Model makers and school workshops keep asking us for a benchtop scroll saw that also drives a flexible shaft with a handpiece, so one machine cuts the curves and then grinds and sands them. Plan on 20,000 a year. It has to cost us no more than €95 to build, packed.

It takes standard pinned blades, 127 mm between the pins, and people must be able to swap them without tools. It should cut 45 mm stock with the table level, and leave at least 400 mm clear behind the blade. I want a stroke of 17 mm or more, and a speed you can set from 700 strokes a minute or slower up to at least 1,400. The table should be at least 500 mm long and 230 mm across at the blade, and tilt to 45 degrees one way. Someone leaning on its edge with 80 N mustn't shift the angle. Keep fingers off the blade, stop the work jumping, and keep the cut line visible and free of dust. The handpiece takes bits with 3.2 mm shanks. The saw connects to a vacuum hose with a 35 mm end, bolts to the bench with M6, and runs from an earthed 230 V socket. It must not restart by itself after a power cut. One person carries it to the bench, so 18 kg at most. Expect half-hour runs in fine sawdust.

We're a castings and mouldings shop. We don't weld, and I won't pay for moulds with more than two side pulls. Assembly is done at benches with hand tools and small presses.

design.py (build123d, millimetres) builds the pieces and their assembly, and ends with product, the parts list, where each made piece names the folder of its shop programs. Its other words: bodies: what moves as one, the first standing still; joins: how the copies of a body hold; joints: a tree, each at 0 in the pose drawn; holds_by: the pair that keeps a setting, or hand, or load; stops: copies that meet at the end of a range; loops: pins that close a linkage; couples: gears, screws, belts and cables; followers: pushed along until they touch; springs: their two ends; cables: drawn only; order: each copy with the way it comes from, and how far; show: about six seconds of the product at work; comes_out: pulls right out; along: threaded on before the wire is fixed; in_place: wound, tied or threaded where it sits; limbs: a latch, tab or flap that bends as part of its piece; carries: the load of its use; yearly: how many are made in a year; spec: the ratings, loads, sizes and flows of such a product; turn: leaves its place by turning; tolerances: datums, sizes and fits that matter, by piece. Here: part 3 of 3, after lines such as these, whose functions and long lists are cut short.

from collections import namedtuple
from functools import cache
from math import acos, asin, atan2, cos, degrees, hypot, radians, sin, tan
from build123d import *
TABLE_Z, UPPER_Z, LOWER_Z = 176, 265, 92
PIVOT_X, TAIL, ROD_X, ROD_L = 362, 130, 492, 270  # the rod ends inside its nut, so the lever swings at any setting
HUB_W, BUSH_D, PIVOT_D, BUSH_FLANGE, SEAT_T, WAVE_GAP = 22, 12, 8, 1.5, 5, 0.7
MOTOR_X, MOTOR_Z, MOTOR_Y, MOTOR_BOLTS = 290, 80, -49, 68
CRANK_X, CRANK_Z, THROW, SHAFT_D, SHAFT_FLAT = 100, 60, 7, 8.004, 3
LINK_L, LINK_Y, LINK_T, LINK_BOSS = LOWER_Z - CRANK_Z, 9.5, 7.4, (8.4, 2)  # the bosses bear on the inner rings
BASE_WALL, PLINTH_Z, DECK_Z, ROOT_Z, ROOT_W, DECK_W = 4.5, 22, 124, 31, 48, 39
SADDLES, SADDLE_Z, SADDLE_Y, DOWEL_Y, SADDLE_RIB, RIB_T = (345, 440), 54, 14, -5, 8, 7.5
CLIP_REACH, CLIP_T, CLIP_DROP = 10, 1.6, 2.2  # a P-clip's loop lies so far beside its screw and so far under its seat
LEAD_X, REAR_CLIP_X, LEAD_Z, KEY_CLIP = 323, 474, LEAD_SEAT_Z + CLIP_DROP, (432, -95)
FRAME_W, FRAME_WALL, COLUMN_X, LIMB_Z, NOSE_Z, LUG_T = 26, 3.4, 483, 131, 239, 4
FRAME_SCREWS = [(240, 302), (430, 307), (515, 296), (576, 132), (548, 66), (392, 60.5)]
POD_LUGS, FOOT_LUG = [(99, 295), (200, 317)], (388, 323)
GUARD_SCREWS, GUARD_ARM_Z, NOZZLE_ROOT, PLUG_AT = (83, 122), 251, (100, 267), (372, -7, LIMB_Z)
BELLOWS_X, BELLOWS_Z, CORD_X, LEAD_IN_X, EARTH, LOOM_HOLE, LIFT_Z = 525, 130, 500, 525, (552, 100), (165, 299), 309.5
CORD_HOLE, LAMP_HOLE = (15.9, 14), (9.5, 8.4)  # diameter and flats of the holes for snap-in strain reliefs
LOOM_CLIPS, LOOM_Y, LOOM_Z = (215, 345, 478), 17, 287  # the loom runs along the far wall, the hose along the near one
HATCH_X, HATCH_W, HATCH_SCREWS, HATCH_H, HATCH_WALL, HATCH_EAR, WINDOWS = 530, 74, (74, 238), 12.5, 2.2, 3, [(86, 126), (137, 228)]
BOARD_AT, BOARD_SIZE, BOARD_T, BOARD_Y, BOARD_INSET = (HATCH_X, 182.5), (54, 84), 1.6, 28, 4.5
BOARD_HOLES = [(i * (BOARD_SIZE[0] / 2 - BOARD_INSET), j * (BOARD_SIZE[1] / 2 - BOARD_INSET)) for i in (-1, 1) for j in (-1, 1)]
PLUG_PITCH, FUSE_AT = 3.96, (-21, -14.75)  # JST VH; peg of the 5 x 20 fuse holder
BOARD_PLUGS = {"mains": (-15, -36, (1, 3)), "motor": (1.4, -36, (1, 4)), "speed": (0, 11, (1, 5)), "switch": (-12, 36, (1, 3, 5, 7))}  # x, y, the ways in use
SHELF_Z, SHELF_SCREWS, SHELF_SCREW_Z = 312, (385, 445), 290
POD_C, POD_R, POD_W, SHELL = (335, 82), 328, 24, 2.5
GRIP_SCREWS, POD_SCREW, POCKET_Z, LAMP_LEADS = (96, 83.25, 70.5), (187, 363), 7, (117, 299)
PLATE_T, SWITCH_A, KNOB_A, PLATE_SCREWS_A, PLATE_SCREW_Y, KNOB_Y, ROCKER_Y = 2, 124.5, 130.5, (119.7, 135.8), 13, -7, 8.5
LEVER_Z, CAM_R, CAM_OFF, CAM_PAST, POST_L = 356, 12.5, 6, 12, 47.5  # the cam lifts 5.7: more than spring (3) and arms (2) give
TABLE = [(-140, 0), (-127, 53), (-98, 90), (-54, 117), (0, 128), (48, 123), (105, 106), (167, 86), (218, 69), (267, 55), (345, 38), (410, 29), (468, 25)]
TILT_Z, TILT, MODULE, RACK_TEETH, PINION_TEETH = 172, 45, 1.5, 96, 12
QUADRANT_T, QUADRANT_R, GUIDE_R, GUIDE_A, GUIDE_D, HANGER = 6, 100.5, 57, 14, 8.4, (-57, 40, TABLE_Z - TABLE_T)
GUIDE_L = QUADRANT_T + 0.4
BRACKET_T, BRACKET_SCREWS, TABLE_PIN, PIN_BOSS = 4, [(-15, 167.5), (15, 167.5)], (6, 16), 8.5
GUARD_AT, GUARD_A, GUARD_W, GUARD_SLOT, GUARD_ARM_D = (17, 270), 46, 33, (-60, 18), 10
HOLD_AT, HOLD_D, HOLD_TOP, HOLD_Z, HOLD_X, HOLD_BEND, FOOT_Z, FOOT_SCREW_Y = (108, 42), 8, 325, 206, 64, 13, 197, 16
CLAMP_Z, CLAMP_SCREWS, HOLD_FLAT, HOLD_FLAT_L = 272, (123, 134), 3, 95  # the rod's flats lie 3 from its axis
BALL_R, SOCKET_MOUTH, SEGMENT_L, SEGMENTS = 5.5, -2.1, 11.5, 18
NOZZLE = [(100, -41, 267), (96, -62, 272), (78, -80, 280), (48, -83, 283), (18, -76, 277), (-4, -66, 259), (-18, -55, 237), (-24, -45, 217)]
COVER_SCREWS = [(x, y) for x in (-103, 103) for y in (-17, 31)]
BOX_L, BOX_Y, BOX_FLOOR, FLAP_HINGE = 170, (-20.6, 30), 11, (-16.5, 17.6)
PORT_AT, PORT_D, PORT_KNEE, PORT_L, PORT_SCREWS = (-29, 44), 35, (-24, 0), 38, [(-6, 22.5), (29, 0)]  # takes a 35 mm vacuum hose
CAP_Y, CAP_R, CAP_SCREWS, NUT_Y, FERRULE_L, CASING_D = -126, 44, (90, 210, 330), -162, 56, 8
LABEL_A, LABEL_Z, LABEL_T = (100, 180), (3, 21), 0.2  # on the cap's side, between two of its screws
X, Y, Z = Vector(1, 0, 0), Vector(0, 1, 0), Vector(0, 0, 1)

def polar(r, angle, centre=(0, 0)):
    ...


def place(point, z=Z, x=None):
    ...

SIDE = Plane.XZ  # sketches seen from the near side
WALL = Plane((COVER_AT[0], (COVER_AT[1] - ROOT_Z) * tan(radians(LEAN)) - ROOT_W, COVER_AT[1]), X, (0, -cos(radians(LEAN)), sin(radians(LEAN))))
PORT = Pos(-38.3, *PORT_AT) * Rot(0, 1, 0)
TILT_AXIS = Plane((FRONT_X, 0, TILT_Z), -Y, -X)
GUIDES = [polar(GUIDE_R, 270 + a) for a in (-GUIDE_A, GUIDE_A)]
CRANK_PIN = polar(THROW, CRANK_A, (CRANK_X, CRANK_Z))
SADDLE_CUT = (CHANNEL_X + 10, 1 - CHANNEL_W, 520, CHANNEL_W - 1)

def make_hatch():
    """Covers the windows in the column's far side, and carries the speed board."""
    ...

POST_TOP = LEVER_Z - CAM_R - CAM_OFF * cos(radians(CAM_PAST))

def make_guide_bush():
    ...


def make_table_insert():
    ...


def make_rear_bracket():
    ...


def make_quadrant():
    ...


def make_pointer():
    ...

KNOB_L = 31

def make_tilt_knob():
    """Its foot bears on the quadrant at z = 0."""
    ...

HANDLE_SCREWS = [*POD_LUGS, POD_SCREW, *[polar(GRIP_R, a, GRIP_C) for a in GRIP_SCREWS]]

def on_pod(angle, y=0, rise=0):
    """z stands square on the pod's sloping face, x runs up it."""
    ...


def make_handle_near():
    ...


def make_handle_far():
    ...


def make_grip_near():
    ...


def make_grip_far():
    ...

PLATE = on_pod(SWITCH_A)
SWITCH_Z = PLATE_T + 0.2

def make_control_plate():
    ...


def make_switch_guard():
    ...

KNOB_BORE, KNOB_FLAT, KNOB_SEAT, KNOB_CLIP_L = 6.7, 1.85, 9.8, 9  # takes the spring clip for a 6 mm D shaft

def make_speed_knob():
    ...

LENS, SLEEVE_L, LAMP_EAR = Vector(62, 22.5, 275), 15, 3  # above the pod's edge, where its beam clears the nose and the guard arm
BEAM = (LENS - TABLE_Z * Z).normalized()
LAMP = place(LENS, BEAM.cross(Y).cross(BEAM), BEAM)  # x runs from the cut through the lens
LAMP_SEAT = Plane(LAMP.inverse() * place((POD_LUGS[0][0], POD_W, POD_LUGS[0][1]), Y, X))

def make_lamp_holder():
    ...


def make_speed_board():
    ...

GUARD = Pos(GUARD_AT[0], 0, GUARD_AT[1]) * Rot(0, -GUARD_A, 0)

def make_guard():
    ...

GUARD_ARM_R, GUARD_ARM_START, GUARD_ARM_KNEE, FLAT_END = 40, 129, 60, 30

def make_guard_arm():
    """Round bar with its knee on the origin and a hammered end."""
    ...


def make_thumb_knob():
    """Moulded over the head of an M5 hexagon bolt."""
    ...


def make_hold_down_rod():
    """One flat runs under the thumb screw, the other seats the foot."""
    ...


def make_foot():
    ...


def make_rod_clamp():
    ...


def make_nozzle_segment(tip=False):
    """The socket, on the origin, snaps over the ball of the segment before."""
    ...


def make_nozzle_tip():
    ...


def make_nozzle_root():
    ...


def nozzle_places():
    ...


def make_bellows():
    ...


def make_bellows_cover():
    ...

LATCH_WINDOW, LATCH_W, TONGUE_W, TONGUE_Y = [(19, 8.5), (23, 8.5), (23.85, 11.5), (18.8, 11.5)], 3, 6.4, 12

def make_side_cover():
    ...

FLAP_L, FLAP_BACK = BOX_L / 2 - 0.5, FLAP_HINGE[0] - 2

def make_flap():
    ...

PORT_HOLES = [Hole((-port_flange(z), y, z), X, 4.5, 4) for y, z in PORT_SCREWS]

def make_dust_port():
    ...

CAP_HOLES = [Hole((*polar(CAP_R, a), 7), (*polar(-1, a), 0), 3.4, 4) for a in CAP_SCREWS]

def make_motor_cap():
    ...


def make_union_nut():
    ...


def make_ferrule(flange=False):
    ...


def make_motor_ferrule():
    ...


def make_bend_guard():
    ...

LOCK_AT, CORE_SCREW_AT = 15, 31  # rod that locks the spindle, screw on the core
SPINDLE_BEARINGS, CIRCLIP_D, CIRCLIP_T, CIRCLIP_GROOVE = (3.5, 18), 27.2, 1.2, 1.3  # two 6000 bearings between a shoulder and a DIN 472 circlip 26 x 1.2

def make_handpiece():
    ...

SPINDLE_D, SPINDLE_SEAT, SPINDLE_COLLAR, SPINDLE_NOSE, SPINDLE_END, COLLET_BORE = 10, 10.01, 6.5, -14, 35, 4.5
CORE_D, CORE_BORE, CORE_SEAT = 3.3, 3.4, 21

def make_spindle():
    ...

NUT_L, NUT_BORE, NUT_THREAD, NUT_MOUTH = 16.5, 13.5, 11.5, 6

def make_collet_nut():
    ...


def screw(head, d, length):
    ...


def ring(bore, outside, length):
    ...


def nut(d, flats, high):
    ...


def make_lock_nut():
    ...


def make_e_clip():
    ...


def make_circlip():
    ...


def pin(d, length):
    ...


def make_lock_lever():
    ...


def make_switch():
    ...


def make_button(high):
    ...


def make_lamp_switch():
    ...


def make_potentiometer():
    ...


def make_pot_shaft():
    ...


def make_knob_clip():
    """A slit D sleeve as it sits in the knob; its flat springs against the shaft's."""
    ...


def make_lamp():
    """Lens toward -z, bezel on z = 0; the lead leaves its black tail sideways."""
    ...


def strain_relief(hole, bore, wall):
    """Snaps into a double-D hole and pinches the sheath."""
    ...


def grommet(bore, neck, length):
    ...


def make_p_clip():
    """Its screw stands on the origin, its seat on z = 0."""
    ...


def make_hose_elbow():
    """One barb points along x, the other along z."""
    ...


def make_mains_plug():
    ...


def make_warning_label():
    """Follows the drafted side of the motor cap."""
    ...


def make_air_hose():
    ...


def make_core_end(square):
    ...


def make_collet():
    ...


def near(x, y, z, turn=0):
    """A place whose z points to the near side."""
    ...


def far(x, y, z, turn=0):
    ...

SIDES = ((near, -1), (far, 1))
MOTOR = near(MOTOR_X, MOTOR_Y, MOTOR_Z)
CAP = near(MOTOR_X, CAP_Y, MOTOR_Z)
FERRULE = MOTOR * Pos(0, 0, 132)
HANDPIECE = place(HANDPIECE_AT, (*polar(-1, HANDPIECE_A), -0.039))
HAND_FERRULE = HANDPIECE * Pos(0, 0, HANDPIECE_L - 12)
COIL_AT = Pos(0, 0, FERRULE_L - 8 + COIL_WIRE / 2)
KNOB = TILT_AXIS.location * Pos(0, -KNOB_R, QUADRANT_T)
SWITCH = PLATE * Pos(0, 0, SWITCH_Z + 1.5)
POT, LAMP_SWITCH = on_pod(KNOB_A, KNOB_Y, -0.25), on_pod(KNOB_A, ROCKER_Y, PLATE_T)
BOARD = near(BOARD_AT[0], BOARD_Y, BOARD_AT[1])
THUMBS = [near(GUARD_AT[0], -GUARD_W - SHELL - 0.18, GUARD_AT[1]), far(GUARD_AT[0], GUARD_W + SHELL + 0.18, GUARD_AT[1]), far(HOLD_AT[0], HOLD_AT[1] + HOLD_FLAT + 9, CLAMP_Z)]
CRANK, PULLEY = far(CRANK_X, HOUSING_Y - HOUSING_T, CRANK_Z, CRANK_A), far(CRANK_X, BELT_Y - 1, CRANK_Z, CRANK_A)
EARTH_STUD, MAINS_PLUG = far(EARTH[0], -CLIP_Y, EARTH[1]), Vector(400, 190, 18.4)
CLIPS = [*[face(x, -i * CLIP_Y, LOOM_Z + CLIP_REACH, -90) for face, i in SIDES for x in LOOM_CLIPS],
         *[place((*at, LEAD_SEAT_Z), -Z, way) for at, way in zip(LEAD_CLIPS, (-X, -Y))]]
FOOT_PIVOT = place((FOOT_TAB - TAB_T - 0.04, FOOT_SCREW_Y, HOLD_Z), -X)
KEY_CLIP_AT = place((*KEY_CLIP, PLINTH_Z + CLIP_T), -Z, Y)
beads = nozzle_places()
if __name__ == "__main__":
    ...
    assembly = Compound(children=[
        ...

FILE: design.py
        Pos(0, 0, TABLE_Z) * make_table_insert(),  # Table insert-1
        place((TABLE[-1][0], 0, TILT_Z), X, Y) * make_rear_bracket(),  # Rear bracket-1
        *[place((TABLE[-1][0] + BRACKET_T, y, z), X) * screw("pan", 4, 10) for y, z in BRACKET_SCREWS],  # Bracket screw, thread lock
        place((TABLE[-1][0], 0, TILT_Z), X) * pin(*TABLE_PIN),  # Table pin-1
        TILT_AXIS.location * make_quadrant(),  # Quadrant-1

        *[place((HANGER[0], i * HANGER[1], HANGER[2] - 4.82), -Z) * screw("pan", 5, 12) for i in (-1, 1)],  # Quadrant screw, thread lock
        *[TILT_AXIS.location * Pos(*at) * make_guide_bush() for at in GUIDES],  # Guide bush
        TILT_AXIS.location * Pos(0, 0, GUIDE_L) * make_pointer(),  # Pointer-1
        *[TILT_AXIS.location * Pos(*at, GUIDE_L + 1) * screw("pan", 5, 16) for at in GUIDES],  # Guide screw, thread lock
        KNOB * make_tilt_knob(),  # Tilt knob-1
        KNOB * Pos(0, 0, KNOB_L) * ring(6.6, 22, 2),  # Knob washer-1
        KNOB * Pos(0, 0, KNOB_L + 2) * make_lock_lever(),  # Lock lever-1
        SIDE.location * make_handle_near(),  # Handle near-1
        SIDE.location * make_handle_far(),  # Handle far-1
        SIDE.location * make_grip_near(),  # Grip near-1
        SIDE.location * make_grip_far(),  # Grip far-1
        *[far(x, POCKET_Z, z) * screw("pan", 4, 20) for x, z in HANDLE_SCREWS[1:]],  # Handle screw
        far(FOOT_LUG[0], POCKET_Z, FOOT_LUG[1]) * screw("tapping", 4.2, 22),  # Handle foot screw-1
        LAMP * LAMP_SEAT.offset(LAMP_EAR).location * screw("pan", 4, 40),  # Lamp screw-1
        *[near(x, -POCKET_Z, z, 90) * make_lock_nut() for x, z in HANDLE_SCREWS],  # Handle nut
        LAMP * make_lamp_holder(),  # Lamp holder-1
        LAMP * Rot(0, 90, 0) * make_lamp(),  # Work lamp-1
        PLATE * make_control_plate(),  # Control plate-1
        *[on_pod(a, i * PLATE_SCREW_Y, PLATE_T) * screw("tapping", 2.9, 9.5) for a in PLATE_SCREWS_A for i in (-1, 1)],  # Control screw
        PLATE * Pos(0, 0, SWITCH_Z) * make_switch_guard(),  # Switch guard-1
        SWITCH * make_switch(),  # Switch-1
        SWITCH * Pos(-10, 0) * make_button(11),  # Stop button-1
        SWITCH * Pos(10, 0) * make_button(7),  # Start button-1
        LAMP_SWITCH * make_lamp_switch(),  # Lamp switch-1
        POT * make_potentiometer(),  # Potentiometer-1
        POT * make_pot_shaft(),  # Potentiometer shaft-1
        on_pod(KNOB_A, KNOB_Y, PLATE_T) * nut(7, 10, 2),  # Potentiometer nut-1
        POT * Pos(0, 0, 5.2) * make_speed_knob(),  # Speed knob-1
        POT * Pos(0, 0, 5.2 + KNOB_SEAT - KNOB_CLIP_L) * make_knob_clip(),  # Knob clip-1
        near(0, FRAME_W, 0) * make_hatch(),  # Hatch-1
        *[far(HATCH_X, FRAME_W + HATCH_EAR, z) * screw("pan", 4, 10) for z in HATCH_SCREWS],  # Hatch screw
        BOARD * make_speed_board(),  # Speed board-1
        *[BOARD * Pos(*at, BOARD_T) * screw("tapping", 2.9, 9.5) for at in BOARD_HOLES],  # Board screw
        EARTH_STUD * ring(4.3, 8, 0.8),  # Earth washer-1
        *[EARTH_STUD * Pos(0, 0, z) * ring(4.3, 8, 0.8) for z in (0.8, 1.6)],  # Earth terminal
        EARTH_STUD * Pos(0, 0, 2.4) * screw("pan", 4, 8),  # Earth screw-1
        Pos(CORD_X, 0, SADDLE_Z) * strain_relief(CORD_HOLE, 6.5, FRAME_WALL),  # Cord grip-1
        Pos(LEAD_IN_X, 0, SADDLE_Z) * strain_relief(CORD_HOLE, 6, FRAME_WALL),  # Lead grip-1
        near(LAMP_LEADS[0], POD_W, LAMP_LEADS[1]) * strain_relief(LAMP_HOLE, 4, SHELL),  # Lamp lead grip-1
        Pos(LOOM_HOLE[0], 0, LOOM_HOLE[1] - 4.2) * grommet(8, 14, 7.6),  # Loom grommet-1
        *[at * make_p_clip() for at in (*CLIPS, KEY_CLIP_AT)],  # Cable clip
        *[at * screw("pan", 4, 6) for at in (*[c * Pos(0, 0, CLIP_T) for c in CLIPS], KEY_CLIP_AT * Rot(180, 0, 0))],  # Clip screw
        place(MAINS_PLUG, -X) * make_mains_plug(),  # Mains plug-1
        GUARD * make_guard(),  # Guard-1
        *[near(GUARD_ARM_KNEE, i * (FRAME_W + GUARD_ARM_D / 2), GUARD_ARM_Z) * make_guard_arm() for i in (-1, 1)],  # Guard arm
        *[face(x, i * (FRAME_W + GUARD_ARM_D), GUARD_ARM_Z) * screw("pan", 5, 20) for face, i in SIDES for x in GUARD_SCREWS],  # Guard arm screw
        *[at * make_thumb_knob() for at in THUMBS],  # Thumb knob
        *[at * Pos(0, 0, 3) * screw("hexagon", 5, 12) for at in THUMBS],  # Thumb bolt
        Pos(*HOLD_AT, CLAMP_Z) * make_rod_clamp(),  # Rod clamp-1
        *[far(x, FRAME_W + 5, CLAMP_Z) * screw("pan", 4, 12) for x in CLAMP_SCREWS],  # Clamp screw
        Pos(*HOLD_AT, HOLD_Z) * make_hold_down_rod(),  # Hold-down rod-1
        Pos(0, 0, FOOT_Z) * make_foot(),  # Foot-1
        FOOT_PIVOT * ring(4.3, 9, 0.8),  # Foot washer-1
        FOOT_PIVOT * Pos(0, 0, 0.8) * ring(4.3, 9, 0.5),  # Foot spring washer-1
        FOOT_PIVOT * Pos(0, 0, 1.3) * screw("socket", 4, 12),  # Foot screw-1
        Pos(BELLOWS_X, 0, LOWER_Z + 8) * make_bellows(),  # Bellows-1
        Pos(BELLOWS_X, 0, BELLOWS_Z) * make_bellows_cover(),  # Bellows cover-1
        Pos(BELLOWS_X, 0, BELLOWS_Z - 5.5) * ring(22.2, 24.2, 2.5),  # Bellows tie-1
        Location() * make_air_hose(),  # Air hose-1
        near(NOZZLE_ROOT[0], -LOOM_Y, NOZZLE_ROOT[1]) * make_hose_elbow(),  # Hose elbow-1

        near(NOZZLE_ROOT[0], -FRAME_W - 1.5, NOZZLE_ROOT[1]) * make_nozzle_root(),  # Nozzle root-1
        near(NOZZLE_ROOT[0], 4.55 - FRAME_W, NOZZLE_ROOT[1], 90) * make_e_clip(),  # Root clip-1
        *[at * make_nozzle_segment() for at in beads[:-1]],  # Nozzle segment
        beads[-1] * make_nozzle_tip(),  # Nozzle tip-1

        WALL.location * make_side_cover(),  # Side cover-1
        *[WALL.location * Pos(*at, 6) * screw("pan", 4, 12) for at in COVER_SCREWS],  # Cover screw
        *[WALL.location * place((i * 10, BOX_Y[0] + 1.63, BOX_FLOOR + 1.5), i * X) * pin(3, 40) for i in (-1, 1)],  # Tommy bar
        WALL.location * make_flap(),  # Flap-1
        *[WALL.location * place((i * (FLAP_L - 5), *FLAP_HINGE), i * X) * pin(3, 8) for i in (-1, 1)],  # Flap pin
        PORT * make_dust_port(),  # Dust port-1
        *[PORT * place(h.at, -X) * screw("pan", 4, 8) for h in PORT_HOLES],  # Port screw
        CAP * make_motor_cap(),  # Motor cap-1
        *[CAP * place(h.at, -Vector(h.along)) * screw("pan", 3, 8) for h in CAP_HOLES],  # Cap screw
        CAP * make_warning_label(),  # Warning label-1
        near(MOTOR_X, NUT_Y, MOTOR_Z) * make_union_nut(),  # Union nut-1
        FERRULE * make_motor_ferrule(),  # Motor ferrule-1
        HAND_FERRULE * make_ferrule(),  # Handpiece ferrule-1
        *[at * COIL_AT * make_bend_guard() for at in (FERRULE, HAND_FERRULE)],  # Bend guard
        MOTOR * Pos(0, 0, 113) * make_core_end(True),  # Core drive end-1
        HANDPIECE * Pos(0, 0, 22) * make_core_end(False),  # Core tool end-1
        HANDPIECE * make_handpiece(),  # Handpiece-1
        *[HANDPIECE * Pos(0, 0, z) * ring(15.2, 26, 8) for z in SPINDLE_BEARINGS],  # Spindle bearing outer
        *[HANDPIECE * Pos(0, 0, z) * ring(10, 15.1, 8) for z in SPINDLE_BEARINGS],  # Spindle bearing inner
        HANDPIECE * make_spindle(),  # Spindle-1
        HANDPIECE * place((0, CORE_D / 2 + 3, CORE_SCREW_AT), Y) * screw("set", 3, 3),  # Core set screw, thread lock-1
        HANDPIECE * Pos(0, 0, SPINDLE_BEARINGS[0] - CIRCLIP_T) * make_circlip(),  # Bearing circlip-1
        HANDPIECE * place((0, 0, SPINDLE_NOSE), -Z) * make_collet(),  # Collet-1
        HANDPIECE * place((0, 0, SPINDLE_NOSE + NUT_THREAD - 1), -Z) * make_collet_nut(),  # Collet nut-1
    ])


def copies(name, count=1, first=1):
    return [f"{name}-{k}" for k in range(first, first + count)]


def step(names, way, travel=60):
    return {"put": names if isinstance(names, list) else [names], "from": way, "travel": travel}


def hinge(name, on, moves, at, axis=Y, **more):
    return {"name": name, "type": "hinge", "on": on, "moves": moves, "at": at, "axis": axis, **more}


def slide(name, on, moves, at, axis, low, high, **more):
    return {"name": name, "type": "slide", "on": on, "moves": moves, "at": at, "axis": axis, "range": [low, high], **more}


def axis_of(location):
    return location.z_axis.direction


def thread(male, d, pitch, start, end):
    return {"male": male, "d": d, "pitch": pitch, "from": start, "to": end}


ALUMINIUM, NYLON, ACETAL, STEEL = "aluminium A380", "PA6-GF30", "acetal (POM)", "free-cutting steel 11SMnPb30"
RED_PAINT, RED, BLACK, GREY = "#d8202c paint", "#e6262e plastic", "black plastic", "#b4b6b6 plastic"
MADE = {
    "Base": ("cast iron", "#a2a8a4 paint"), "Bottom plate": ("galvanised steel DX51D", "zinc steel"),
    "Frame near": (ALUMINIUM, RED_PAINT), "Frame far": (ALUMINIUM, RED_PAINT), "Plug": ("rubber NBR", "black rubber"), "Shelf": (ALUMINIUM, "aluminium"),
    "Lower arm": (ALUMINIUM, "aluminium"), "Upper arm": (ALUMINIUM, "aluminium"), "Bush": ("sintered bronze", "bronze"),
    "Blade holder": ("sintered steel", "blackened steel"), "Tension spring": ("spring steel", "steel"), "Lift spring": ("spring steel", "steel"),
    "Tension post": ("zinc", "black paint"), "Tension lever": (NYLON, BLACK), "Bearing housing": (ALUMINIUM, "aluminium"),
    "Crank shaft": ("bolt steel 23MnB4", "steel"), "Crank pulley": ("sintered steel", "steel"), "Link": (ALUMINIUM, "aluminium"), "Spacer": ("sintered steel", "steel"),
    "Table": (ALUMINIUM, "aluminium"), "Table insert": ("ABS", RED), "Rear bracket": ("steel DC01", "zinc steel"), "Quadrant": (ALUMINIUM, RED_PAINT),
    "Guide bush": ("sintered steel", "steel"), "Pointer": ("steel DC01", "blackened steel"), "Tilt knob": (NYLON, BLACK),
    "Handle near": ("ABS V0", RED), "Handle far": ("ABS V0", RED), "Grip near": ("TPE", "#a4a6a8 plastic"), "Grip far": ("TPE", "#a4a6a8 plastic"),
    "Lamp holder": ("ABS V0", RED), "Control plate": ("ABS V0", "#d4d6d8 plastic"), "Switch guard": ("ABS V0", "#f8d410 plastic"), "Speed knob": ("ABS", BLACK),
    "Hatch": ("ABS V0", RED), "Speed board": ("FR4", "green"), "Guard": ("PC", "clear"), "Guard arm": ("mild steel S235", RED_PAINT), "Thumb knob": (NYLON, RED),
    "Rod clamp": ("sintered steel", "blackened steel"), "Hold-down rod": ("mild steel S235", "zinc steel"), "Foot": ("PC", "clear"),
    "Bellows": ("rubber NBR", "black rubber"), "Bellows cover": ("PP", BLACK), "Nozzle root": (ACETAL, BLACK), "Nozzle segment": (ACETAL, BLACK), "Nozzle tip": (ACETAL, BLACK),
    "Side cover": ("ABS", RED), "Flap": ("ABS", RED), "Dust port": ("ABS", BLACK), "Dust chute": ("ABS", BLACK), "Motor cap": ("ABS V0", RED), "Union nut": (NYLON, GREY),
    "Motor ferrule": (STEEL, "chrome"), "Handpiece ferrule": (STEEL, "chrome"), "Bend guard": ("stainless steel 304", "stainless steel"),
    "Handpiece": (NYLON, BLACK), "Spindle": (STEEL, "steel"), "Collet nut": (STEEL, "chrome"),
}
STANDARD = {
    "Plate screw, thread lock": "ISO7045 M4x8", "Frame screw": "TAPPING 4.2x38", "Frame bolt, thread lock": "ISO4762 M6x20", "Pivot pin": "ISO2338 8x40", "Shelf screw": "ISO7045 M5x12",
    "Holder pin": "ISO2338 4x16", "Motor screw, thread lock": "ISO4762 M5x12", "Pulley set screw, thread lock": "ISO4026 M4x6", "Housing screw, thread lock": "ISO7045 M4x10",
    "Crank bearing outer": "BEARING 608", "Crank bearing inner": "BEARING 608", "Crank set screw, thread lock": "ISO4026 M5x8", "Link bearing outer": "BEARING 625",
    "Link bearing inner": "BEARING 625", "Link screw, thread lock": "ISO4762 M5x14", "Bracket screw, thread lock": "ISO7045 M4x10",
    "Quadrant screw, thread lock": "ISO7045 M5x12", "Guide screw, thread lock": "ISO7045 M5x16", "Handle screw": "ISO7045 M4x20", "Lamp screw": "ISO7045 M4x40", "Handle nut": "ISO10511 M4",
    "Control screw": "TAPPING 2.9x9.5", "Board screw": "TAPPING 2.9x9.5", "Earth screw": "ISO7045 M4x8", "Guard arm screw": "ISO7045 M5x20", "Thumb bolt": "ISO4017 M5x12",
    "Clamp screw": "ISO7045 M4x12", "Foot screw": "ISO4762 M4x12", "Foot washer": "ISO7089 M4", "Foot spring washer": "DIN137 M4", "Cover screw": "ISO7045 M4x12", "Port screw": "ISO7045 M4x8",
    "Cap screw": "ISO7045 M3x8", "Chute screw": "TAPPING 2.9x9.5", "Root clip": "DIN6799 8",
    "Spindle bearing outer": "BEARING 6000", "Spindle bearing inner": "BEARING 6000", "Core set screw, thread lock": "ISO4026 M3x3",
    "Frame dowel": "ISO2338 4x16", "Wave washer": "DIN137 M8", "Blade screw": "ISO4026 M3x4", "Table pin": "ISO2338 6x16", "Handle foot screw": "TAPPING 4.2x22",
    "Hatch screw": "ISO7045 M4x10", "Clip screw": "ISO7045 M4x6", "Tommy bar": "ISO2338 3x40",
}
MOTOR_UNIT, SWITCH_UNIT = "permanent-magnet DC motor 230 V 125 W 4800 rpm with fan, brushes, bridge rectifier, suppression chokes and thermal fuse", "two-pole no-volt release switch 230 V 6 A"
POT_UNIT, CORE_UNIT = "potentiometer 500k, insulated 6 mm D shaft", "flexible shaft core 3.3 mm in an 8 mm casing"
UNITS = {  # name, material, finish, grams, threads
    "Motor": (MOTOR_UNIT, "steel", "black paint", 1800, [thread(True, 18, 1.5, (0, 0, 124), (0, 0, 110)),
              *[thread(False, 3, 0.5, (*polar(41.1, a), 84), (*polar(33, a), 84)) for a in CAP_SCREWS]]),
    "Motor shaft": (MOTOR_UNIT, "steel", "steel", 64, []),
    "Motor pulley": ("timing pulley HTD 5M, 14 teeth, bore 8", "aluminium", "aluminium", 16, [thread(False, 4, 0.7, (0, -10, -6), (0, -4, -6))]),
    "Belt": ("timing belt HTD 525-5M-9", "rubber", "black rubber", 18, []),
    "Blade": ("pinned scroll saw blade 127 x 2.6 x 0.4, hardened", "spring steel", "blackened steel", 1, []),
    "Tension rod": (f"DIN 976 threaded rod M6 x {ROD_L}, class 12.9", "steel", "blackened steel", 48, [thread(True, 6, 1, (0, 0, 0), (0, 0, -ROD_L))]),
    "Cross dowel": ("cross dowel nut M6, 10 x 16", "steel", "blackened steel", 8, [thread(False, 6, 1, (0, -5, 0), (0, 5, 0))]),
    "Flap pin": ("ISO 8740 grooved pin 3 x 8", "steel", "steel", 0.4, []), "Earth washer": ("DIN 6798 toothed lock washer M4", "steel", "zinc steel", 0.2, []),
    "Mains plug": ("mains plug 250 V 16 A with earth, moulded on a 3 x 0.75 mm2 cord", "PVC", BLACK, 40, []),
    "Warning label": ("self-adhesive label 61 x 18, printed: blade out and lever open before grinding, shaft off before sawing", "PVC", "#f8d410 plastic", 0.3, []),
    "Rod bush": ("self-lubricating polymer sleeve bearing 10 x 12 x 4", "PA6-GF30", GREY, 0.2, []), "Knob washer": ("ISO 7094 washer 6.6 x 22 x 2", "steel", "blackened steel", 5, []),
    "Lock lever": ("adjustable clamping lever M6 x 50", "zinc", "black paint", 70, [thread(True, 6, 1, (0, 0, -25), (0, 0, -50))]),
    "Work lamp": ("snap-in LED lamp 9 mm, white, 230 V 0.5 W, insulated, with a sheathed lead", "PC", BLACK, 3, []),
    "Switch": (SWITCH_UNIT, "PA6", GREY, 45, []), "Stop button": (SWITCH_UNIT, "PA6", "#b83038 plastic", 2, []), "Start button": (SWITCH_UNIT, "PA6", "#70b090 plastic", 2, []),
    "Lamp switch": ("snap-in rocker switch 15 x 10, 250 V 3 A", "PA6", BLACK, 2, []),
    "Potentiometer": (POT_UNIT, "PA6", GREY, 5, [thread(True, 7, 0.75, (0, 0, 5), (0, 0, 0))]), "Potentiometer shaft": (POT_UNIT, "PA6", BLACK, 1, []),
    "Potentiometer nut": ("panel nut M7 x 0.75", "steel", "zinc steel", 1, [thread(False, 7, 0.75, (0, 0, 0), (0, 0, 2))]),
    "Knob clip": ("knob spring clip for a 6 mm D shaft", "spring steel", "blackened steel", 0.4, []),
    "Bearing circlip": ("DIN 472 internal circlip 26 x 1.2", "spring steel", "blackened steel", 2, []),
    "Earth terminal": ("ring terminal M4", "brass", "brass", 0.25, []),
    "Cable clip": ("P-clip for a 6 mm cable, M4", "PA6", BLACK, 0.6, []), "Hose elbow": ("barbed hose elbow 4 mm to 5 mm", "PA6", BLACK, 0.4, []),
    "Cord grip": ("snap-in strain relief bushing for a 6.5 mm cord, 15.9 x 14 double-D hole", "PA6", BLACK, 2, []),
    "Lead grip": ("snap-in strain relief bushing for a 6 mm cord, 15.9 x 14 double-D hole", "PA6", BLACK, 2, []),
    "Lamp lead grip": ("snap-in strain relief bushing for a 4 mm cord, 9.5 x 8.4 double-D hole", "PA6", BLACK, 0.8, []),
    "Loom grommet": ("open grommet 8 x 14", "rubber", "black rubber", 1, []),
    "Bellows tie": ("cable tie 2.5 x 100", "PA6", BLACK, 0.3, []), "Air hose": ("silicone hose 4 x 6", "silicone", "clear", 11, []),
    "Core drive end": (CORE_UNIT, "steel", "steel", 3, []), "Core tool end": (CORE_UNIT, "steel", "steel", 3, []),
    "Collet": ("rotary tool collet 3.2 mm", "steel", "steel", 2, []),
}
pieces = {name: {"folder": name.lower().replace(" ", "_").replace("-", "_"), "material": material, "finish": finish} for name, (material, finish) in MADE.items()}
pieces |= {name: {"bought": size} for name, size in STANDARD.items()}
pieces |= {name: {"bought": unit, "material": material, "finish": finish, "grams": grams, "threads": threads} for name, (unit, material, finish, grams, threads) in UNITS.items()}
pieces["Air hose"] |= {"flexible": True, "tube": 6}
for name in ("Bend guard", "Knob clip", "Bearing circlip"):
    pieces[name]["flexible"] = True
pieces["Spindle"]["threads"] = [thread(True, SPINDLE_D, 1, (0, 0, SPINDLE_NOSE), (0, 0, -4))]
pieces["Collet nut"]["threads"] = [thread(False, SPINDLE_D, 1, (0, 0, 0), (0, 0, NUT_THREAD))]
for name in ("Motor screw, thread lock", "Foot screw", "Handle nut", "Cover screw", "Guide screw, thread lock"):
    pieces[name]["finish"] = "blackened steel"

BEADS = ["Nozzle root-1", *copies("Nozzle segment", SEGMENTS - 1), "Nozzle tip-1"]
LINK_SCREWS = copies("Link screw, thread lock", 2)
UP_SLOT, HAND_AXIS, OUT = GUARD.x_axis.direction, axis_of(HANDPIECE), WALL.z_dir
CLEAR_OF_TABLE = {"lock": 90, "foot tilt": TILT, "guard.slide": 50, "nozzle.turn": 14}
FLAP_AT = WALL.from_local_coords((0, *FLAP_HINGE))


def cable(d, finish, *points):
    """Each point is a place, the way the cable runs there and, unless it stands still, its body."""
    return {"d": d, "finish": finish, "through": [[(*body, "frame")[0], at, way] for at, way, *body in points]}


def along(location, z):
    return (location * Pos(0, 0, z)).position


def wires(colours, starts, run, ends):
    """Cores that run side by side."""
    for k, (colour, start, end) in enumerate(zip(colours, starts, ends)):
        way = [start, *[Vector(q) + Vector(0, 1.6 * k, 0) for q in run], end]
        yield cable(1.5, colour + " plastic", *[(q, (b - a).normalized()) for a, q, b in zip([start, *way], way, [*way[1:], end])])


def terminals(location, xs, y, z):
    return [(location * Pos(x, y, z)).position for x in xs]


def pads(name):
    x, y, ways = BOARD_PLUGS[name]
    return terminals(BOARD, [x + (way - 1) * PLUG_PITCH for way in ways], y, BOARD_T)


MAINS, LUGS = ("brown", "blue"), [(EARTH_STUD * Pos(4, 0, z)).position for z in (1.2, 2)]
CORD_END, LEAD_END, LAMP_END = Vector(560, 10, 108), Vector(570, 0, 108), Vector(LAMP_LEADS[0] + 8, 8, LAMP_LEADS[1] + 3)
LOOM = [((528, 10, 242), Z), ((510, LOOM_Y, 275), (-1, 0, 1)), ((LOOM_CLIPS[2], LOOM_Y, LOOM_Z), -X), *[((x, LOOM_Y - 3, LOOM_Z), -X) for x in SHELF_SCREWS[::-1]],
        *[((x, LOOM_Y, LOOM_Z), -X) for x in LOOM_CLIPS[1::-1]], *[((LOOM_HOLE[0], 0, LOOM_HOLE[1] + dz), Z) for dz in (-7, 9)]]
SWITCH_IN, SWITCH_OUT = terminals(SWITCH, (6, 14), -6, -26), terminals(SWITCH, (-14, -6), 6, -26)
POT_LUGS, ROCKER = terminals(POT, (-2.5, 2.5), 0, -10), terminals(LAMP_SWITCH, (-3, 3), 0, -11)
WIRING = [  # cord, fuse, switch, triac, motor; the lamp hangs on the switch. Only sheathed cables pass the arms
    *wires(["green"] * 2, [CORD_END, LEAD_END], [(563, -8, 112)], LUGS),
    *wires(MAINS, [CORD_END] * 2, [(552, 7, 138), (522, 7, 147)], pads("mains")),
    *wires(["black"] * 2, [LEAD_END] * 2, [(560, 4, 140), (540, 7, 150)], pads("motor")),
    cable(6, "black rubber", *LOOM),  # sleeve over the six cores to the pod
    *[cable(1.5, colour + " plastic", (start, -Y), (start - 18 * Y, Z), *[(Vector(q) + (0.8 * k - 2) * Y, way) for q, way in LOOM], (end, axis_of(PLATE)))
      for k, (colour, start, end) in enumerate(zip(("white", "white", *MAINS * 2), pads("speed") + pads("switch"), POT_LUGS + SWITCH_IN + SWITCH_OUT))],
    *wires(MAINS, SWITCH_OUT, [(145, 7, 318)], [ROCKER[1], LAMP_END]), *wires(MAINS[:1], ROCKER, [(132, 8, 312)], [LAMP_END]),
    cable(4, "black rubber", (LAMP_END, (-1, 1, 0)), *[((LAMP_LEADS[0], y, LAMP_LEADS[1]), Y) for y in (17, 28)], ((105, 33, 304), -X), ((LAMP * Pos(SLEEVE_L + 5, 0, 4.5)).position, -axis_of(LAMP))),
    cable(6, "black rubber", (LEAD_END, -Z), ((548, -4, 79), -X), *[((LEAD_IN_X, 0, z), -Z) for z in (62, 48)], ((556, 0, 24), -Z), ((500, 0, LEAD_Z), -X), ((REAR_CLIP_X, 0, LEAD_Z), -X),
          ((370, -6, LEAD_Z + 1), -X), *[((LEAD_X, y, LEAD_Z), -Y) for y in (-55, -84)], ((310, -110, 20), (-0.6, -0.4, 0.7)), ((MOTOR * Pos(0, -38, 66)).position, Z)),
]
SHAFT_RUN = [(along(FERRULE, 98), -Y), ((268, -312, 40), (-1, -0.1, -0.6)), ((174, -316, 9), (-1, 0.1, -0.1)), ((96, -256, 5), Y), ((180, -200, 5), X), (along(HAND_FERRULE, 104), -HAND_AXIS)]


product = {
    "name": "Scroll saw with flexible shaft",
    "yearly": 20000,
    "pieces": pieces,
    "bodies": {
        "frame": ["Base-1"],
        "rotor": ["Motor shaft-1", "Motor pulley-1", "Pulley set screw, thread lock-1", "Core drive end-1"],
        "crank": ["Crank shaft-1", *copies("Crank bearing inner", 2), "Crank pulley-1", "Crank set screw, thread lock-1", "Spacer-1", "Link bearing inner-1", LINK_SCREWS[0]],
        "link": ["Link-1", *copies("Link bearing outer", 2)],
        "lower arm": ["Lower arm-1", "Bush-1", "Bush-2", "Holder pin-1", *copies("Rod bush", 2), "Link bearing inner-2", LINK_SCREWS[1]],
        "upper arm": ["Upper arm-1", "Bush-3", "Bush-4", "Holder pin-2"],
        "blade": ["Blade-1", *copies("Blade holder", 2), *copies("Blade screw", 4)],
        "rod": ["Tension rod-1", "Cross dowel-1", "Tension spring-1"],
        "adjuster": ["Cross dowel-2"],
        "post": ["Tension post-1"],
        "lever": ["Tension lever-1"],
        "table": ["Table-1", "Table insert-1", "Rear bracket-1", "Table pin-1", *copies("Bracket screw, thread lock", 2), "Quadrant-1", *copies("Quadrant screw, thread lock", 2)],
        "tilt knob": ["Tilt knob-1"],
        "lock": ["Lock lever-1"],
        "hold-down": ["Hold-down rod-1", "Foot washer-1", "Foot spring washer-1", "Foot screw-1"],
        "foot": ["Foot-1"],
        "guard": ["Guard-1"],
        "nozzle": BEADS[1:],  # each segment also swivels 20 degrees on the one before
        "flap": ["Flap-1", *copies("Flap pin", 2)],
        "speed knob": ["Potentiometer shaft-1", "Speed knob-1", "Knob clip-1"],
        "start": ["Start button-1"],
        "stop": ["Stop button-1"],
        "spindle": ["Spindle-1", *copies("Spindle bearing inner", 2), "Core tool end-1", "Core set screw, thread lock-1", "Collet-1", "Collet nut-1"],
    },
    "joins": [
        *[[p, "Frame far-1", "press"] for p in (*copies("Pivot pin", 2), "Plug-2")], *[[p, "Frame near-1", "press"] for p in ("Plug-1", "Plug-3")], ["Root clip-1", "Nozzle root-1", "snap"],
        *[[p, "Lower arm-1", "press"] for p in ("Bush-1", "Bush-2", "Holder pin-1", *copies("Rod bush", 2))], *[[p, "Upper arm-1", "press"] for p in ("Bush-3", "Bush-4", "Holder pin-2")],
        *[[p, "Base-1", "press"] for p in copies("Frame dowel", 2)], ["Table pin-1", "Rear bracket-1", "press"], *[[p, "Side cover-1", "rests"] for p in copies("Tommy bar", 2)],
        *[[f"{kind} bearing outer-{k}", seat, "press"] for kind, seat in (("Crank", "Bearing housing-1"), ("Link", "Link-1"), ("Spindle", "Handpiece-1")) for k in (1, 2)],
        *[[f"{kind} bearing inner-{k}", seat, "press"] for kind, seat in (("Crank", "Crank shaft-1"), ("Spindle", "Spindle-1")) for k in (1, 2)],
        *[[p, f"Frame {half}-1", "snap"] for p in ("Cord grip-1", "Lead grip-1") for half in ("near", "far")], ["Lamp lead grip-1", "Handle far-1", "snap"],
        ["Cross dowel-1", "Tension rod-1", "glue"],  # screwed in with thread lock
        ["Warning label-1", "Motor cap-1", "glue"],
        ["Table insert-1", "Table-1", "snap"], ["Grip near-1", "Handle near-1", "overmould"], ["Grip far-1", "Handle far-1", "overmould"],
        ["Work lamp-1", "Lamp holder-1", "snap"], ["Switch-1", "Control plate-1", "snap"], ["Lamp switch-1", "Control plate-1", "snap"],
        *[[f"Thumb knob-{k}", f"Thumb bolt-{k}", "overmould"] for k in (1, 2, 3)],
        ["Bellows-1", "Bellows cover-1", "press"], ["Bellows tie-1", "Bellows-1", "clamp"], ["Air hose-1", "Bellows cover-1", "press"], ["Air hose-1", "Hose elbow-1", "press"], ["Hose elbow-1", "Nozzle root-1", "press"],
        *[[b, a, "snap"] for a, b in zip(BEADS, BEADS[1:])], *[[p, "Flap-1", "press"] for p in copies("Flap pin", 2)],
        ["Knob clip-1", "Speed knob-1", "press"], ["Knob clip-1", "Potentiometer shaft-1", "clamp"], ["Bearing circlip-1", "Handpiece-1", "snap"],
        ["Handpiece ferrule-1", "Handpiece-1", "press"], ["Bend guard-1", "Motor ferrule-1", "press"], ["Bend guard-2", "Handpiece ferrule-1", "press"],
    ],

    "joints": [
        hinge("motor", "frame", "rotor", MOTOR.position),
        hinge("crank", "frame", "crank", (CRANK_X, 0, CRANK_Z)),
        hinge("crank pin", "crank", "link", (CRANK_PIN[0], LINK_Y + 2.5, CRANK_PIN[1])),
        hinge("lower pivot", "frame", "lower arm", (PIVOT_X, 0, LOWER_Z)),
        hinge("upper pivot", "frame", "upper arm", (PIVOT_X, 0, UPPER_Z)),
        hinge("blade pin", "lower arm", "blade", (0, 0, LOWER_Z)),
        hinge("rod pin", "lower arm", "rod", (ROD_X, 0, LOWER_Z)),
        {"name": "adjust", "type": "screw", "on": "rod", "moves": "adjuster", "at": (ROD_X, 0, LEVER_Z), "axis": Z, "pitch": 1, "range": [-720, 2340], "comes_out": True},
        hinge("tension", "adjuster", "lever", (ROD_X, 0, LEVER_Z), range=[0, 100], holds_by=["Tension lever-1", "Tension post-1"]),
        slide("post", "rod", "post", (ROD_X, 0, POST_TOP), Z, -2.2, 6.7),  # once the tension is off, it rests on the slack spring
        hinge("tilt", "frame", "table", TILT_AXIS.origin, -X, range=[0, TILT], holds_by=["Tilt knob-1", "Quadrant-1"], after=CLEAR_OF_TABLE),
        hinge("tilt knob", "frame", "tilt knob", KNOB.position, -X),
        {"name": "lock", "type": "screw", "on": "frame", "moves": "lock", "at": KNOB.position, "axis": -X, "pitch": 1, "range": [0, 4140], "comes_out": True},
        slide("foot", "frame", "hold-down", (*HOLD_AT, CLAMP_Z), Z, TABLE_Z - FOOT_Z, NOSE_Z - HOLD_Z - HOLD_D / 2, holds_by=["Thumb bolt-3", "Hold-down rod-1"]),
        hinge("foot tilt", "hold-down", "foot", FOOT_PIVOT.position, -X, range=[0, TILT], holds_by=["Foot washer-1", "Foot-1"]),
        {"name": "guard", "type": "turn-slide", "on": "frame", "moves": "guard", "at": GUARD.position, "axis": UP_SLOT, "about": Y,
         "range": {"slide": [-GUARD_SLOT[1], -GUARD_SLOT[0]], "turn": [-25, 15]}, "holds_by": ["Thumb knob-1", "Guard-1"]},  # both knobs clamp it
        {"name": "nozzle", "type": "ball", "on": "frame", "moves": "nozzle", "at": NOZZLE[0], "axis": Y, "range": {"tilt": [-15, 1], "lean": [-1, 15], "turn": [-12, 180]},
         "holds_by": BEADS[1::-1]},
        hinge("flap", "frame", "flap", FLAP_AT, X, range=[0, 95], holds_by=["latch", "Side cover-1"], after={"latch": 5}),
        hinge("speed", "frame", "speed knob", POT.position, -axis_of(POT), range=[-135, 135]),
        slide("start", "frame", "start", SWITCH.position, -axis_of(SWITCH), 0, 2),
        slide("stop", "frame", "stop", SWITCH.position, -axis_of(SWITCH), 0, 2),
        hinge("spindle", "frame", "spindle", HANDPIECE.position, HAND_AXIS),
    ],
    "limbs": [{"name": "latch", "of": "Flap-1", "box": [(-7, TONGUE_Y, 5), (7, 25, 24)], "at": WALL.from_local_coords((0, TONGUE_Y, 22.2)), "axis": -X, "range": [0, 5]}],
    "stops": [{"joint": "tilt", "at": 0, "between": ["Quadrant-1", "Guide bush-2"]}, {"joint": "tilt", "at": TILT, "between": ["Quadrant-1", "Guide bush-1"]}],
    "loops": [{"between": ["link", "lower arm"], "at": (CRANK_X, LINK_Y + 2.5, LOWER_Z), "axis": Y},
              {"between": ["blade", "upper arm"], "at": (0, 0, UPPER_Z), "axis": Y},
              {"between": ["rod", "upper arm"], "at": (ROD_X, 0, UPPER_Z), "axis": Y, "type": "slot", "along": Z}],
    "couples": [{"follows": "crank", "drive": "motor", "between": ["Crank pulley-1", "Motor pulley-1"], "belt": "Belt-1"},
                {"follows": "tilt knob", "drive": "tilt", "ratio": -RACK_TEETH / PINION_TEETH, "between": ["Tilt knob-1", "Quadrant-1"]},
                {"follows": "spindle", "drive": "motor", "ratio": 1, "cable": True}],
    "followers": [{"joint": "post", "between": ["Tension post-1", "Tension lever-1"], "toward": 1}],
    "springs": [{"copy": "Tension spring-1", "from": ["upper arm", (ROD_X, 0, UPPER_Z + SEAT_T / 2)], "to": ["post", (ROD_X, 0, POST_TOP - POST_L)]},
                {"copy": "Lift spring-1", "from": ["upper arm", (ROD_X, 0, UPPER_Z + SEAT_T / 2)], "to": ["frame", (ROD_X, 0, LIFT_Z)]},
                {"copy": "Bellows-1", "from": ["lower arm", (BELLOWS_X, 0, LOWER_Z + 8)], "to": ["frame", (BELLOWS_X, 0, BELLOWS_Z - 2)]}],
    "cables": [
        cable(CASING_D, "black rubber", (along(FERRULE, 26), -Y), *SHAFT_RUN, (along(HAND_FERRULE, 26), -HAND_AXIS)),  # casing, bonded into both ferrules
        cable(CORE_D, "steel", (along(FERRULE, 26), -Y, "rotor"), *SHAFT_RUN, (along(HANDPIECE, 67), -HAND_AXIS, "spindle")),  # one core with its two stiff ends
        cable(6.5, "black rubber", (CORD_END, -Z), ((530, 15, 74), -X), *[((CORD_X, 0, z), -Z) for z in (62, 48)], ((535, 25, 24), (0.5, 0.7, -0.6)), ((530, 70, 5), (-0.2, 1, -0.05)), ((500, 140, 4), (-0.7, 1, 0)), (MAINS_PLUG, -X)),
        *WIRING,
    ],
    "order": [
        {"group": "bellows", "steps": [{"put": ["Bellows cover-1"]}, step("Bellows-1", -Z), {"put": ["Bellows tie-1"], "in_place": "tied"}]},
        {"group": "lower arm", "steps": [{"put": ["Lower arm-1"]}, step(["Bush-1", "Rod bush-1"], -Y), step(["Bush-2", "Rod bush-2"], Y), step("Cross dowel-1", -Y),
                                         step("Blade holder-1", -X), step(["Holder pin-1", "Blade screw-1"], -Y), step("@bellows", Z)]},
        {"group": "upper arm", "steps": [{"put": ["Upper arm-1"]}, step("Bush-3", -Y), step("Bush-4", Y)]},
        {"group": "blade", "steps": [{"put": ["Blade holder-2"]}, step("Blade screw-3", -Y), {"put": ["Blade-1"], "path": [0.9 * Z, -14 * X]}, step("Blade screw-4", Y)]},
        {"group": "lever", "steps": [{"put": ["Tension lever-1"]}, step("Cross dowel-2", -Y)]},
        {"group": "near half", "steps": [{"put": ["Frame near-1"]}, step("Nozzle root-1", -Y), {"put": ["Root clip-1"], "path": [-9 * Z, 40 * Y]}, step("Hose elbow-1", Y),
                                         step(copies("Cable clip", 3, 4), Y), {"put": ["Air hose-1"], "in_place": "threaded"}, step(copies("Clip screw", 3, 4), Y)]},
        {"group": "frame", "steps": [  # the hose is pushed on to the bellows through the window
            {"put": ["Frame far-1"]}, step([*copies("Pivot pin", 2), "Loom grommet-1", *copies("Cable clip", 3)], -Y), step([*copies("Clip screw", 3), *copies("Wave washer", 2)], -Y),
            step("@lower arm", -Y), step("@upper arm", -Y), step(["Tension spring-1", "Lift spring-1"], -Y), step("Tension post-1", Z),
            step("Tension rod-1", Z, 300), step("@lever", Z), step("@near half", -Y), step(copies("Frame screw", len(FRAME_SCREWS)), Y),
            step("Plug-1", -Y), step("Plug-2", Y), step("Plug-3", Z)]},
        {"group": "hatch", "steps": [{"put": ["Hatch-1"]}, step("Speed board-1", -Y), step(copies("Board screw", 4), -Y)]},
        {"group": "crank shaft", "steps": [{"put": ["Crank shaft-1"]}, step(["Crank bearing outer-1", "Crank bearing inner-1"], Y)]},
        {"group": "crank", "steps": [  # the second bearing is pressed on both its rings, with the anvil under the shaft's head and the flange
            {"put": ["Bearing housing-1"]}, step("@crank shaft", -Y), step("Spacer-1", Y), step(["Crank bearing outer-2", "Crank bearing inner-2"], Y)]},
        {"group": "motor", "steps": [{"put": ["Motor-1", "Motor shaft-1"]}, step("Motor pulley-1", Y), step("Pulley set screw, thread lock-1", -Z)]},
        {"group": "link", "steps": [{"put": ["Link-1"]}, *[step([f"Link bearing outer-{k}", f"Link bearing inner-{k}"], way) for k, way in ((1, Y), (2, -Y))]]},
        {"group": "bracket", "steps": [{"put": ["Rear bracket-1"]}, step("Table pin-1", X)]},
        {"group": "table", "steps": [{"put": ["Table-1"]}, step("@bracket", X), step(copies("Bracket screw, thread lock", 2), X), step("Quadrant-1", -Z), step(copies("Quadrant screw, thread lock", 2), -Z, 20)]},
        {"group": "speed knob", "steps": [{"put": ["Speed knob-1"]}, step("Knob clip-1", -axis_of(POT))]},
        {"group": "controls", "steps": [{"put": ["Control plate-1"]}, step("Switch guard-1", axis_of(PLATE)), step(["Switch-1", "Start button-1", "Stop button-1"], axis_of(PLATE)),
                                        step("Lamp switch-1", axis_of(POT)), step(["Potentiometer-1", "Potentiometer shaft-1"], -axis_of(POT)), step("Potentiometer nut-1", axis_of(POT)), step("@speed knob", axis_of(POT))]},
        *[{"group": f"handle {half}", "steps": [{"put": [f"Handle {half}-1"]}, {"put": [f"Grip {half}-1"], "in_place": "poured"}]} for half in ("near", "far")],  # moulded over
        {"group": "floor", "steps": [{"put": ["Bottom plate-1"]}, step("Dust chute-1", Z), step(copies("Chute screw", 2), -Z)]},
        {"group": "lamp", "steps": [{"put": ["Lamp holder-1"]}, step("Work lamp-1", -BEAM)]},
        {"group": "cover", "steps": [{"put": ["Side cover-1"]}, step(copies("Tommy bar", 2), OUT), step("Flap-1", OUT), *[{"put": [f"Flap pin-{k}"], "path": [i * 5.6 * X, -30 * OUT]} for k, i in ((1, -1), (2, 1))]]},
        *[{"group": f"thumb screw {k}", "steps": [{"put": [f"Thumb bolt-{k}"]}, step(f"Thumb knob-{k}", axis_of(at))]} for k, at in enumerate(THUMBS, 1)],  # moulded over
        {"group": "hold-down", "steps": [{"put": ["Hold-down rod-1"]}, step("Rod clamp-1", Z, 80)]},
        {"group": "spindle", "steps": [{"put": ["Spindle-1"]}, *[step([f"Spindle bearing outer-{k}", f"Spindle bearing inner-{k}"], HAND_AXIS) for k in (1, 2)],
                                       step("Core tool end-1", HAND_AXIS), step("Core set screw, thread lock-1", HANDPIECE.y_axis.direction)]},
        {"group": "handpiece", "steps": [{"put": ["Handpiece-1"]}, step("@spindle", -HAND_AXIS, 90), step("Bearing circlip-1", -HAND_AXIS),
                                         step("Collet-1", -HAND_AXIS), step("Collet nut-1", -HAND_AXIS),
                                         step("Handpiece ferrule-1", HAND_AXIS), step("Bend guard-2", HAND_AXIS)]},
        {"put": ["Base-1"]}, step("Crank pulley-1", -Z, 100), step("@crank", -Y), step(copies("Housing screw, thread lock", 4), -Y),
        step("@motor", -Y), step(copies("Motor screw, thread lock", 4), -Y, 100), {"put": ["Belt-1"], "in_place": "wound"},  # an endless belt, slipped over the pulleys
        step("Motor cap-1", -Y), *[step(f"Cap screw-{k}", SIDE.from_local_coords(polar(1, a)), 12) for k, a in enumerate(CAP_SCREWS, 1)],
        step("Warning label-1", SIDE.from_local_coords(polar(1, sum(LABEL_A) / 2)), 12),
        {**step("@frame", X, 560), "turn": {"at": (SADDLE_CUT[0], 0, SADDLE_Z), "axis": -Y, "angle": 0.5}},  # nose down, so that the holder passes under the deck
        step(copies("Frame dowel", 2), -Z), step(copies("Frame bolt, thread lock", 4), -Z), {"put": ["@link"], "path": [2 * Y, -110 * Z]}, step(LINK_SCREWS, Y),
        step("Crank set screw, thread lock-1", PULLEY.x_axis.direction, 15),  # locked last, where the link has put the pulley
        step([*copies("Cable clip", 2, 7), "Cord grip-1", "Lead grip-1"], -Z, 25), step(copies("Clip screw", 2, 7), -Z), step("Cable clip-9", Z, 15), step("Clip screw-9", Z, 15),
        *[step(name, Y) for name in ("Earth washer-1", *copies("Earth terminal", 2), "Earth screw-1", "@hatch")], step(copies("Hatch screw", 2), Y),
        step("@floor", -Z, 80), step(copies("Plate screw, thread lock", 4), -Z), step("@cover", OUT), step(copies("Cover screw", 4), OUT),
        step("Dust port-1", -X), step(copies("Port screw", 2), -X, 9), step("@table", -X, 650), step(copies("Guide bush", 2), -X), step("Pointer-1", -X, 10), step(copies("Guide screw, thread lock", 2), -X, 20),
        step("Tilt knob-1", -X), step("Knob washer-1", -X), step("Lock lever-1", -X),
        # Later blades just hook in, with the lever lifted and the upper arm pressed down on its lift spring
        {"put": ["@blade"], "path": [-0.9 * Z, -14 * X, 150 * Z]}, step("Holder pin-2", -Y), step("Blade screw-2", Y, 10),
        {"put": ["Table insert-1"], "path": [16 * Z, 36 * X, -200 * Y]},
        step("@handle near", -Y), step("@handle far", Y), step("@lamp", Y), step(copies("Handle nut", 6), -Y), step([*copies("Handle screw", 5), "Handle foot screw-1", "Lamp screw-1", "Lamp lead grip-1"], Y),
        step("@controls", axis_of(PLATE)), *[step(copies("Control screw", 2, k), axis_of(on_pod(a))) for k, a in zip((1, 3), PLATE_SCREWS_A)],
        step("Shelf-1", Y), step(copies("Shelf screw", 2), Y), step("Guard arm-1", -Y), step("Guard arm-2", Y), step(copies("Guard arm screw", 2), -Y), step(copies("Guard arm screw", 2, 3), Y),
        step("@hold-down", Y), step(copies("Clamp screw", 2), Y), step("@thumb screw 3", Y), {"put": ["Foot-1"], "path": [-14 * Z, 22 * X, -200 * Y]}, *[step(f"Foot {name}-1", -X, 20) for name in ("washer", "spring washer", "screw")],
        step("Guard-1", axis_of(GUARD), 90), step("@thumb screw 1", -Y), step("@thumb screw 2", Y),
        *[step(name, axis_of(at), 10) for name, at in zip(BEADS[1:], nozzle_places())],
        step("Core drive end-1", -Y), step("Motor ferrule-1", -Y), step("Union nut-1", -Y, 90), step("Bend guard-1", -Y), step("@handpiece", Z), step("Mains plug-1", Z),
    ],
    "show": [{"move": {"start": 2}, "seconds": 0.3}, {"move": {"start": 0, "speed": 90}, "seconds": 0.5}, {"light": True, "move": {"motor": 6480}, "seconds": 3, "steady": True},
             {"move": CLEAR_OF_TABLE | {"foot tilt": 30}, "seconds": 0.8}, {"move": {"tilt": 30}, "seconds": 1}, {"move": {"motor": 8640}, "seconds": 1, "steady": True}],
    "tolerances": {f"Frame {half}": {"features": [{"at": (PIVOT_X, z, side * 20), "position": 0.04} for z in (LOWER_Z, UPPER_Z)]} for half, side in (("near", 1), ("far", -1))},
    "carries": [{"on": ["Table-1"], "newtons": 100}],
    "spec": {"volts": 230, "watts": 125, "rpm": 4800, "work": [{"drive": "motor", "by": "motor", "out": "crank", "travel": 118, "newtons": 400, "rated": 180}],
             "flows": [{"of": "air", "bar": 0.05, "in": (BELLOWS_X, 0, BELLOWS_Z - 10), "out": along(nozzle_places()[-1], 11), "bore": 2},
                       {"of": "air", "bar": 0, "in": (-15, 0, DECK_Z - 16), "out": (PORT * Pos(PORT_KNEE[0], 12 - PORT_L)).position, "bore": 20}]},
}
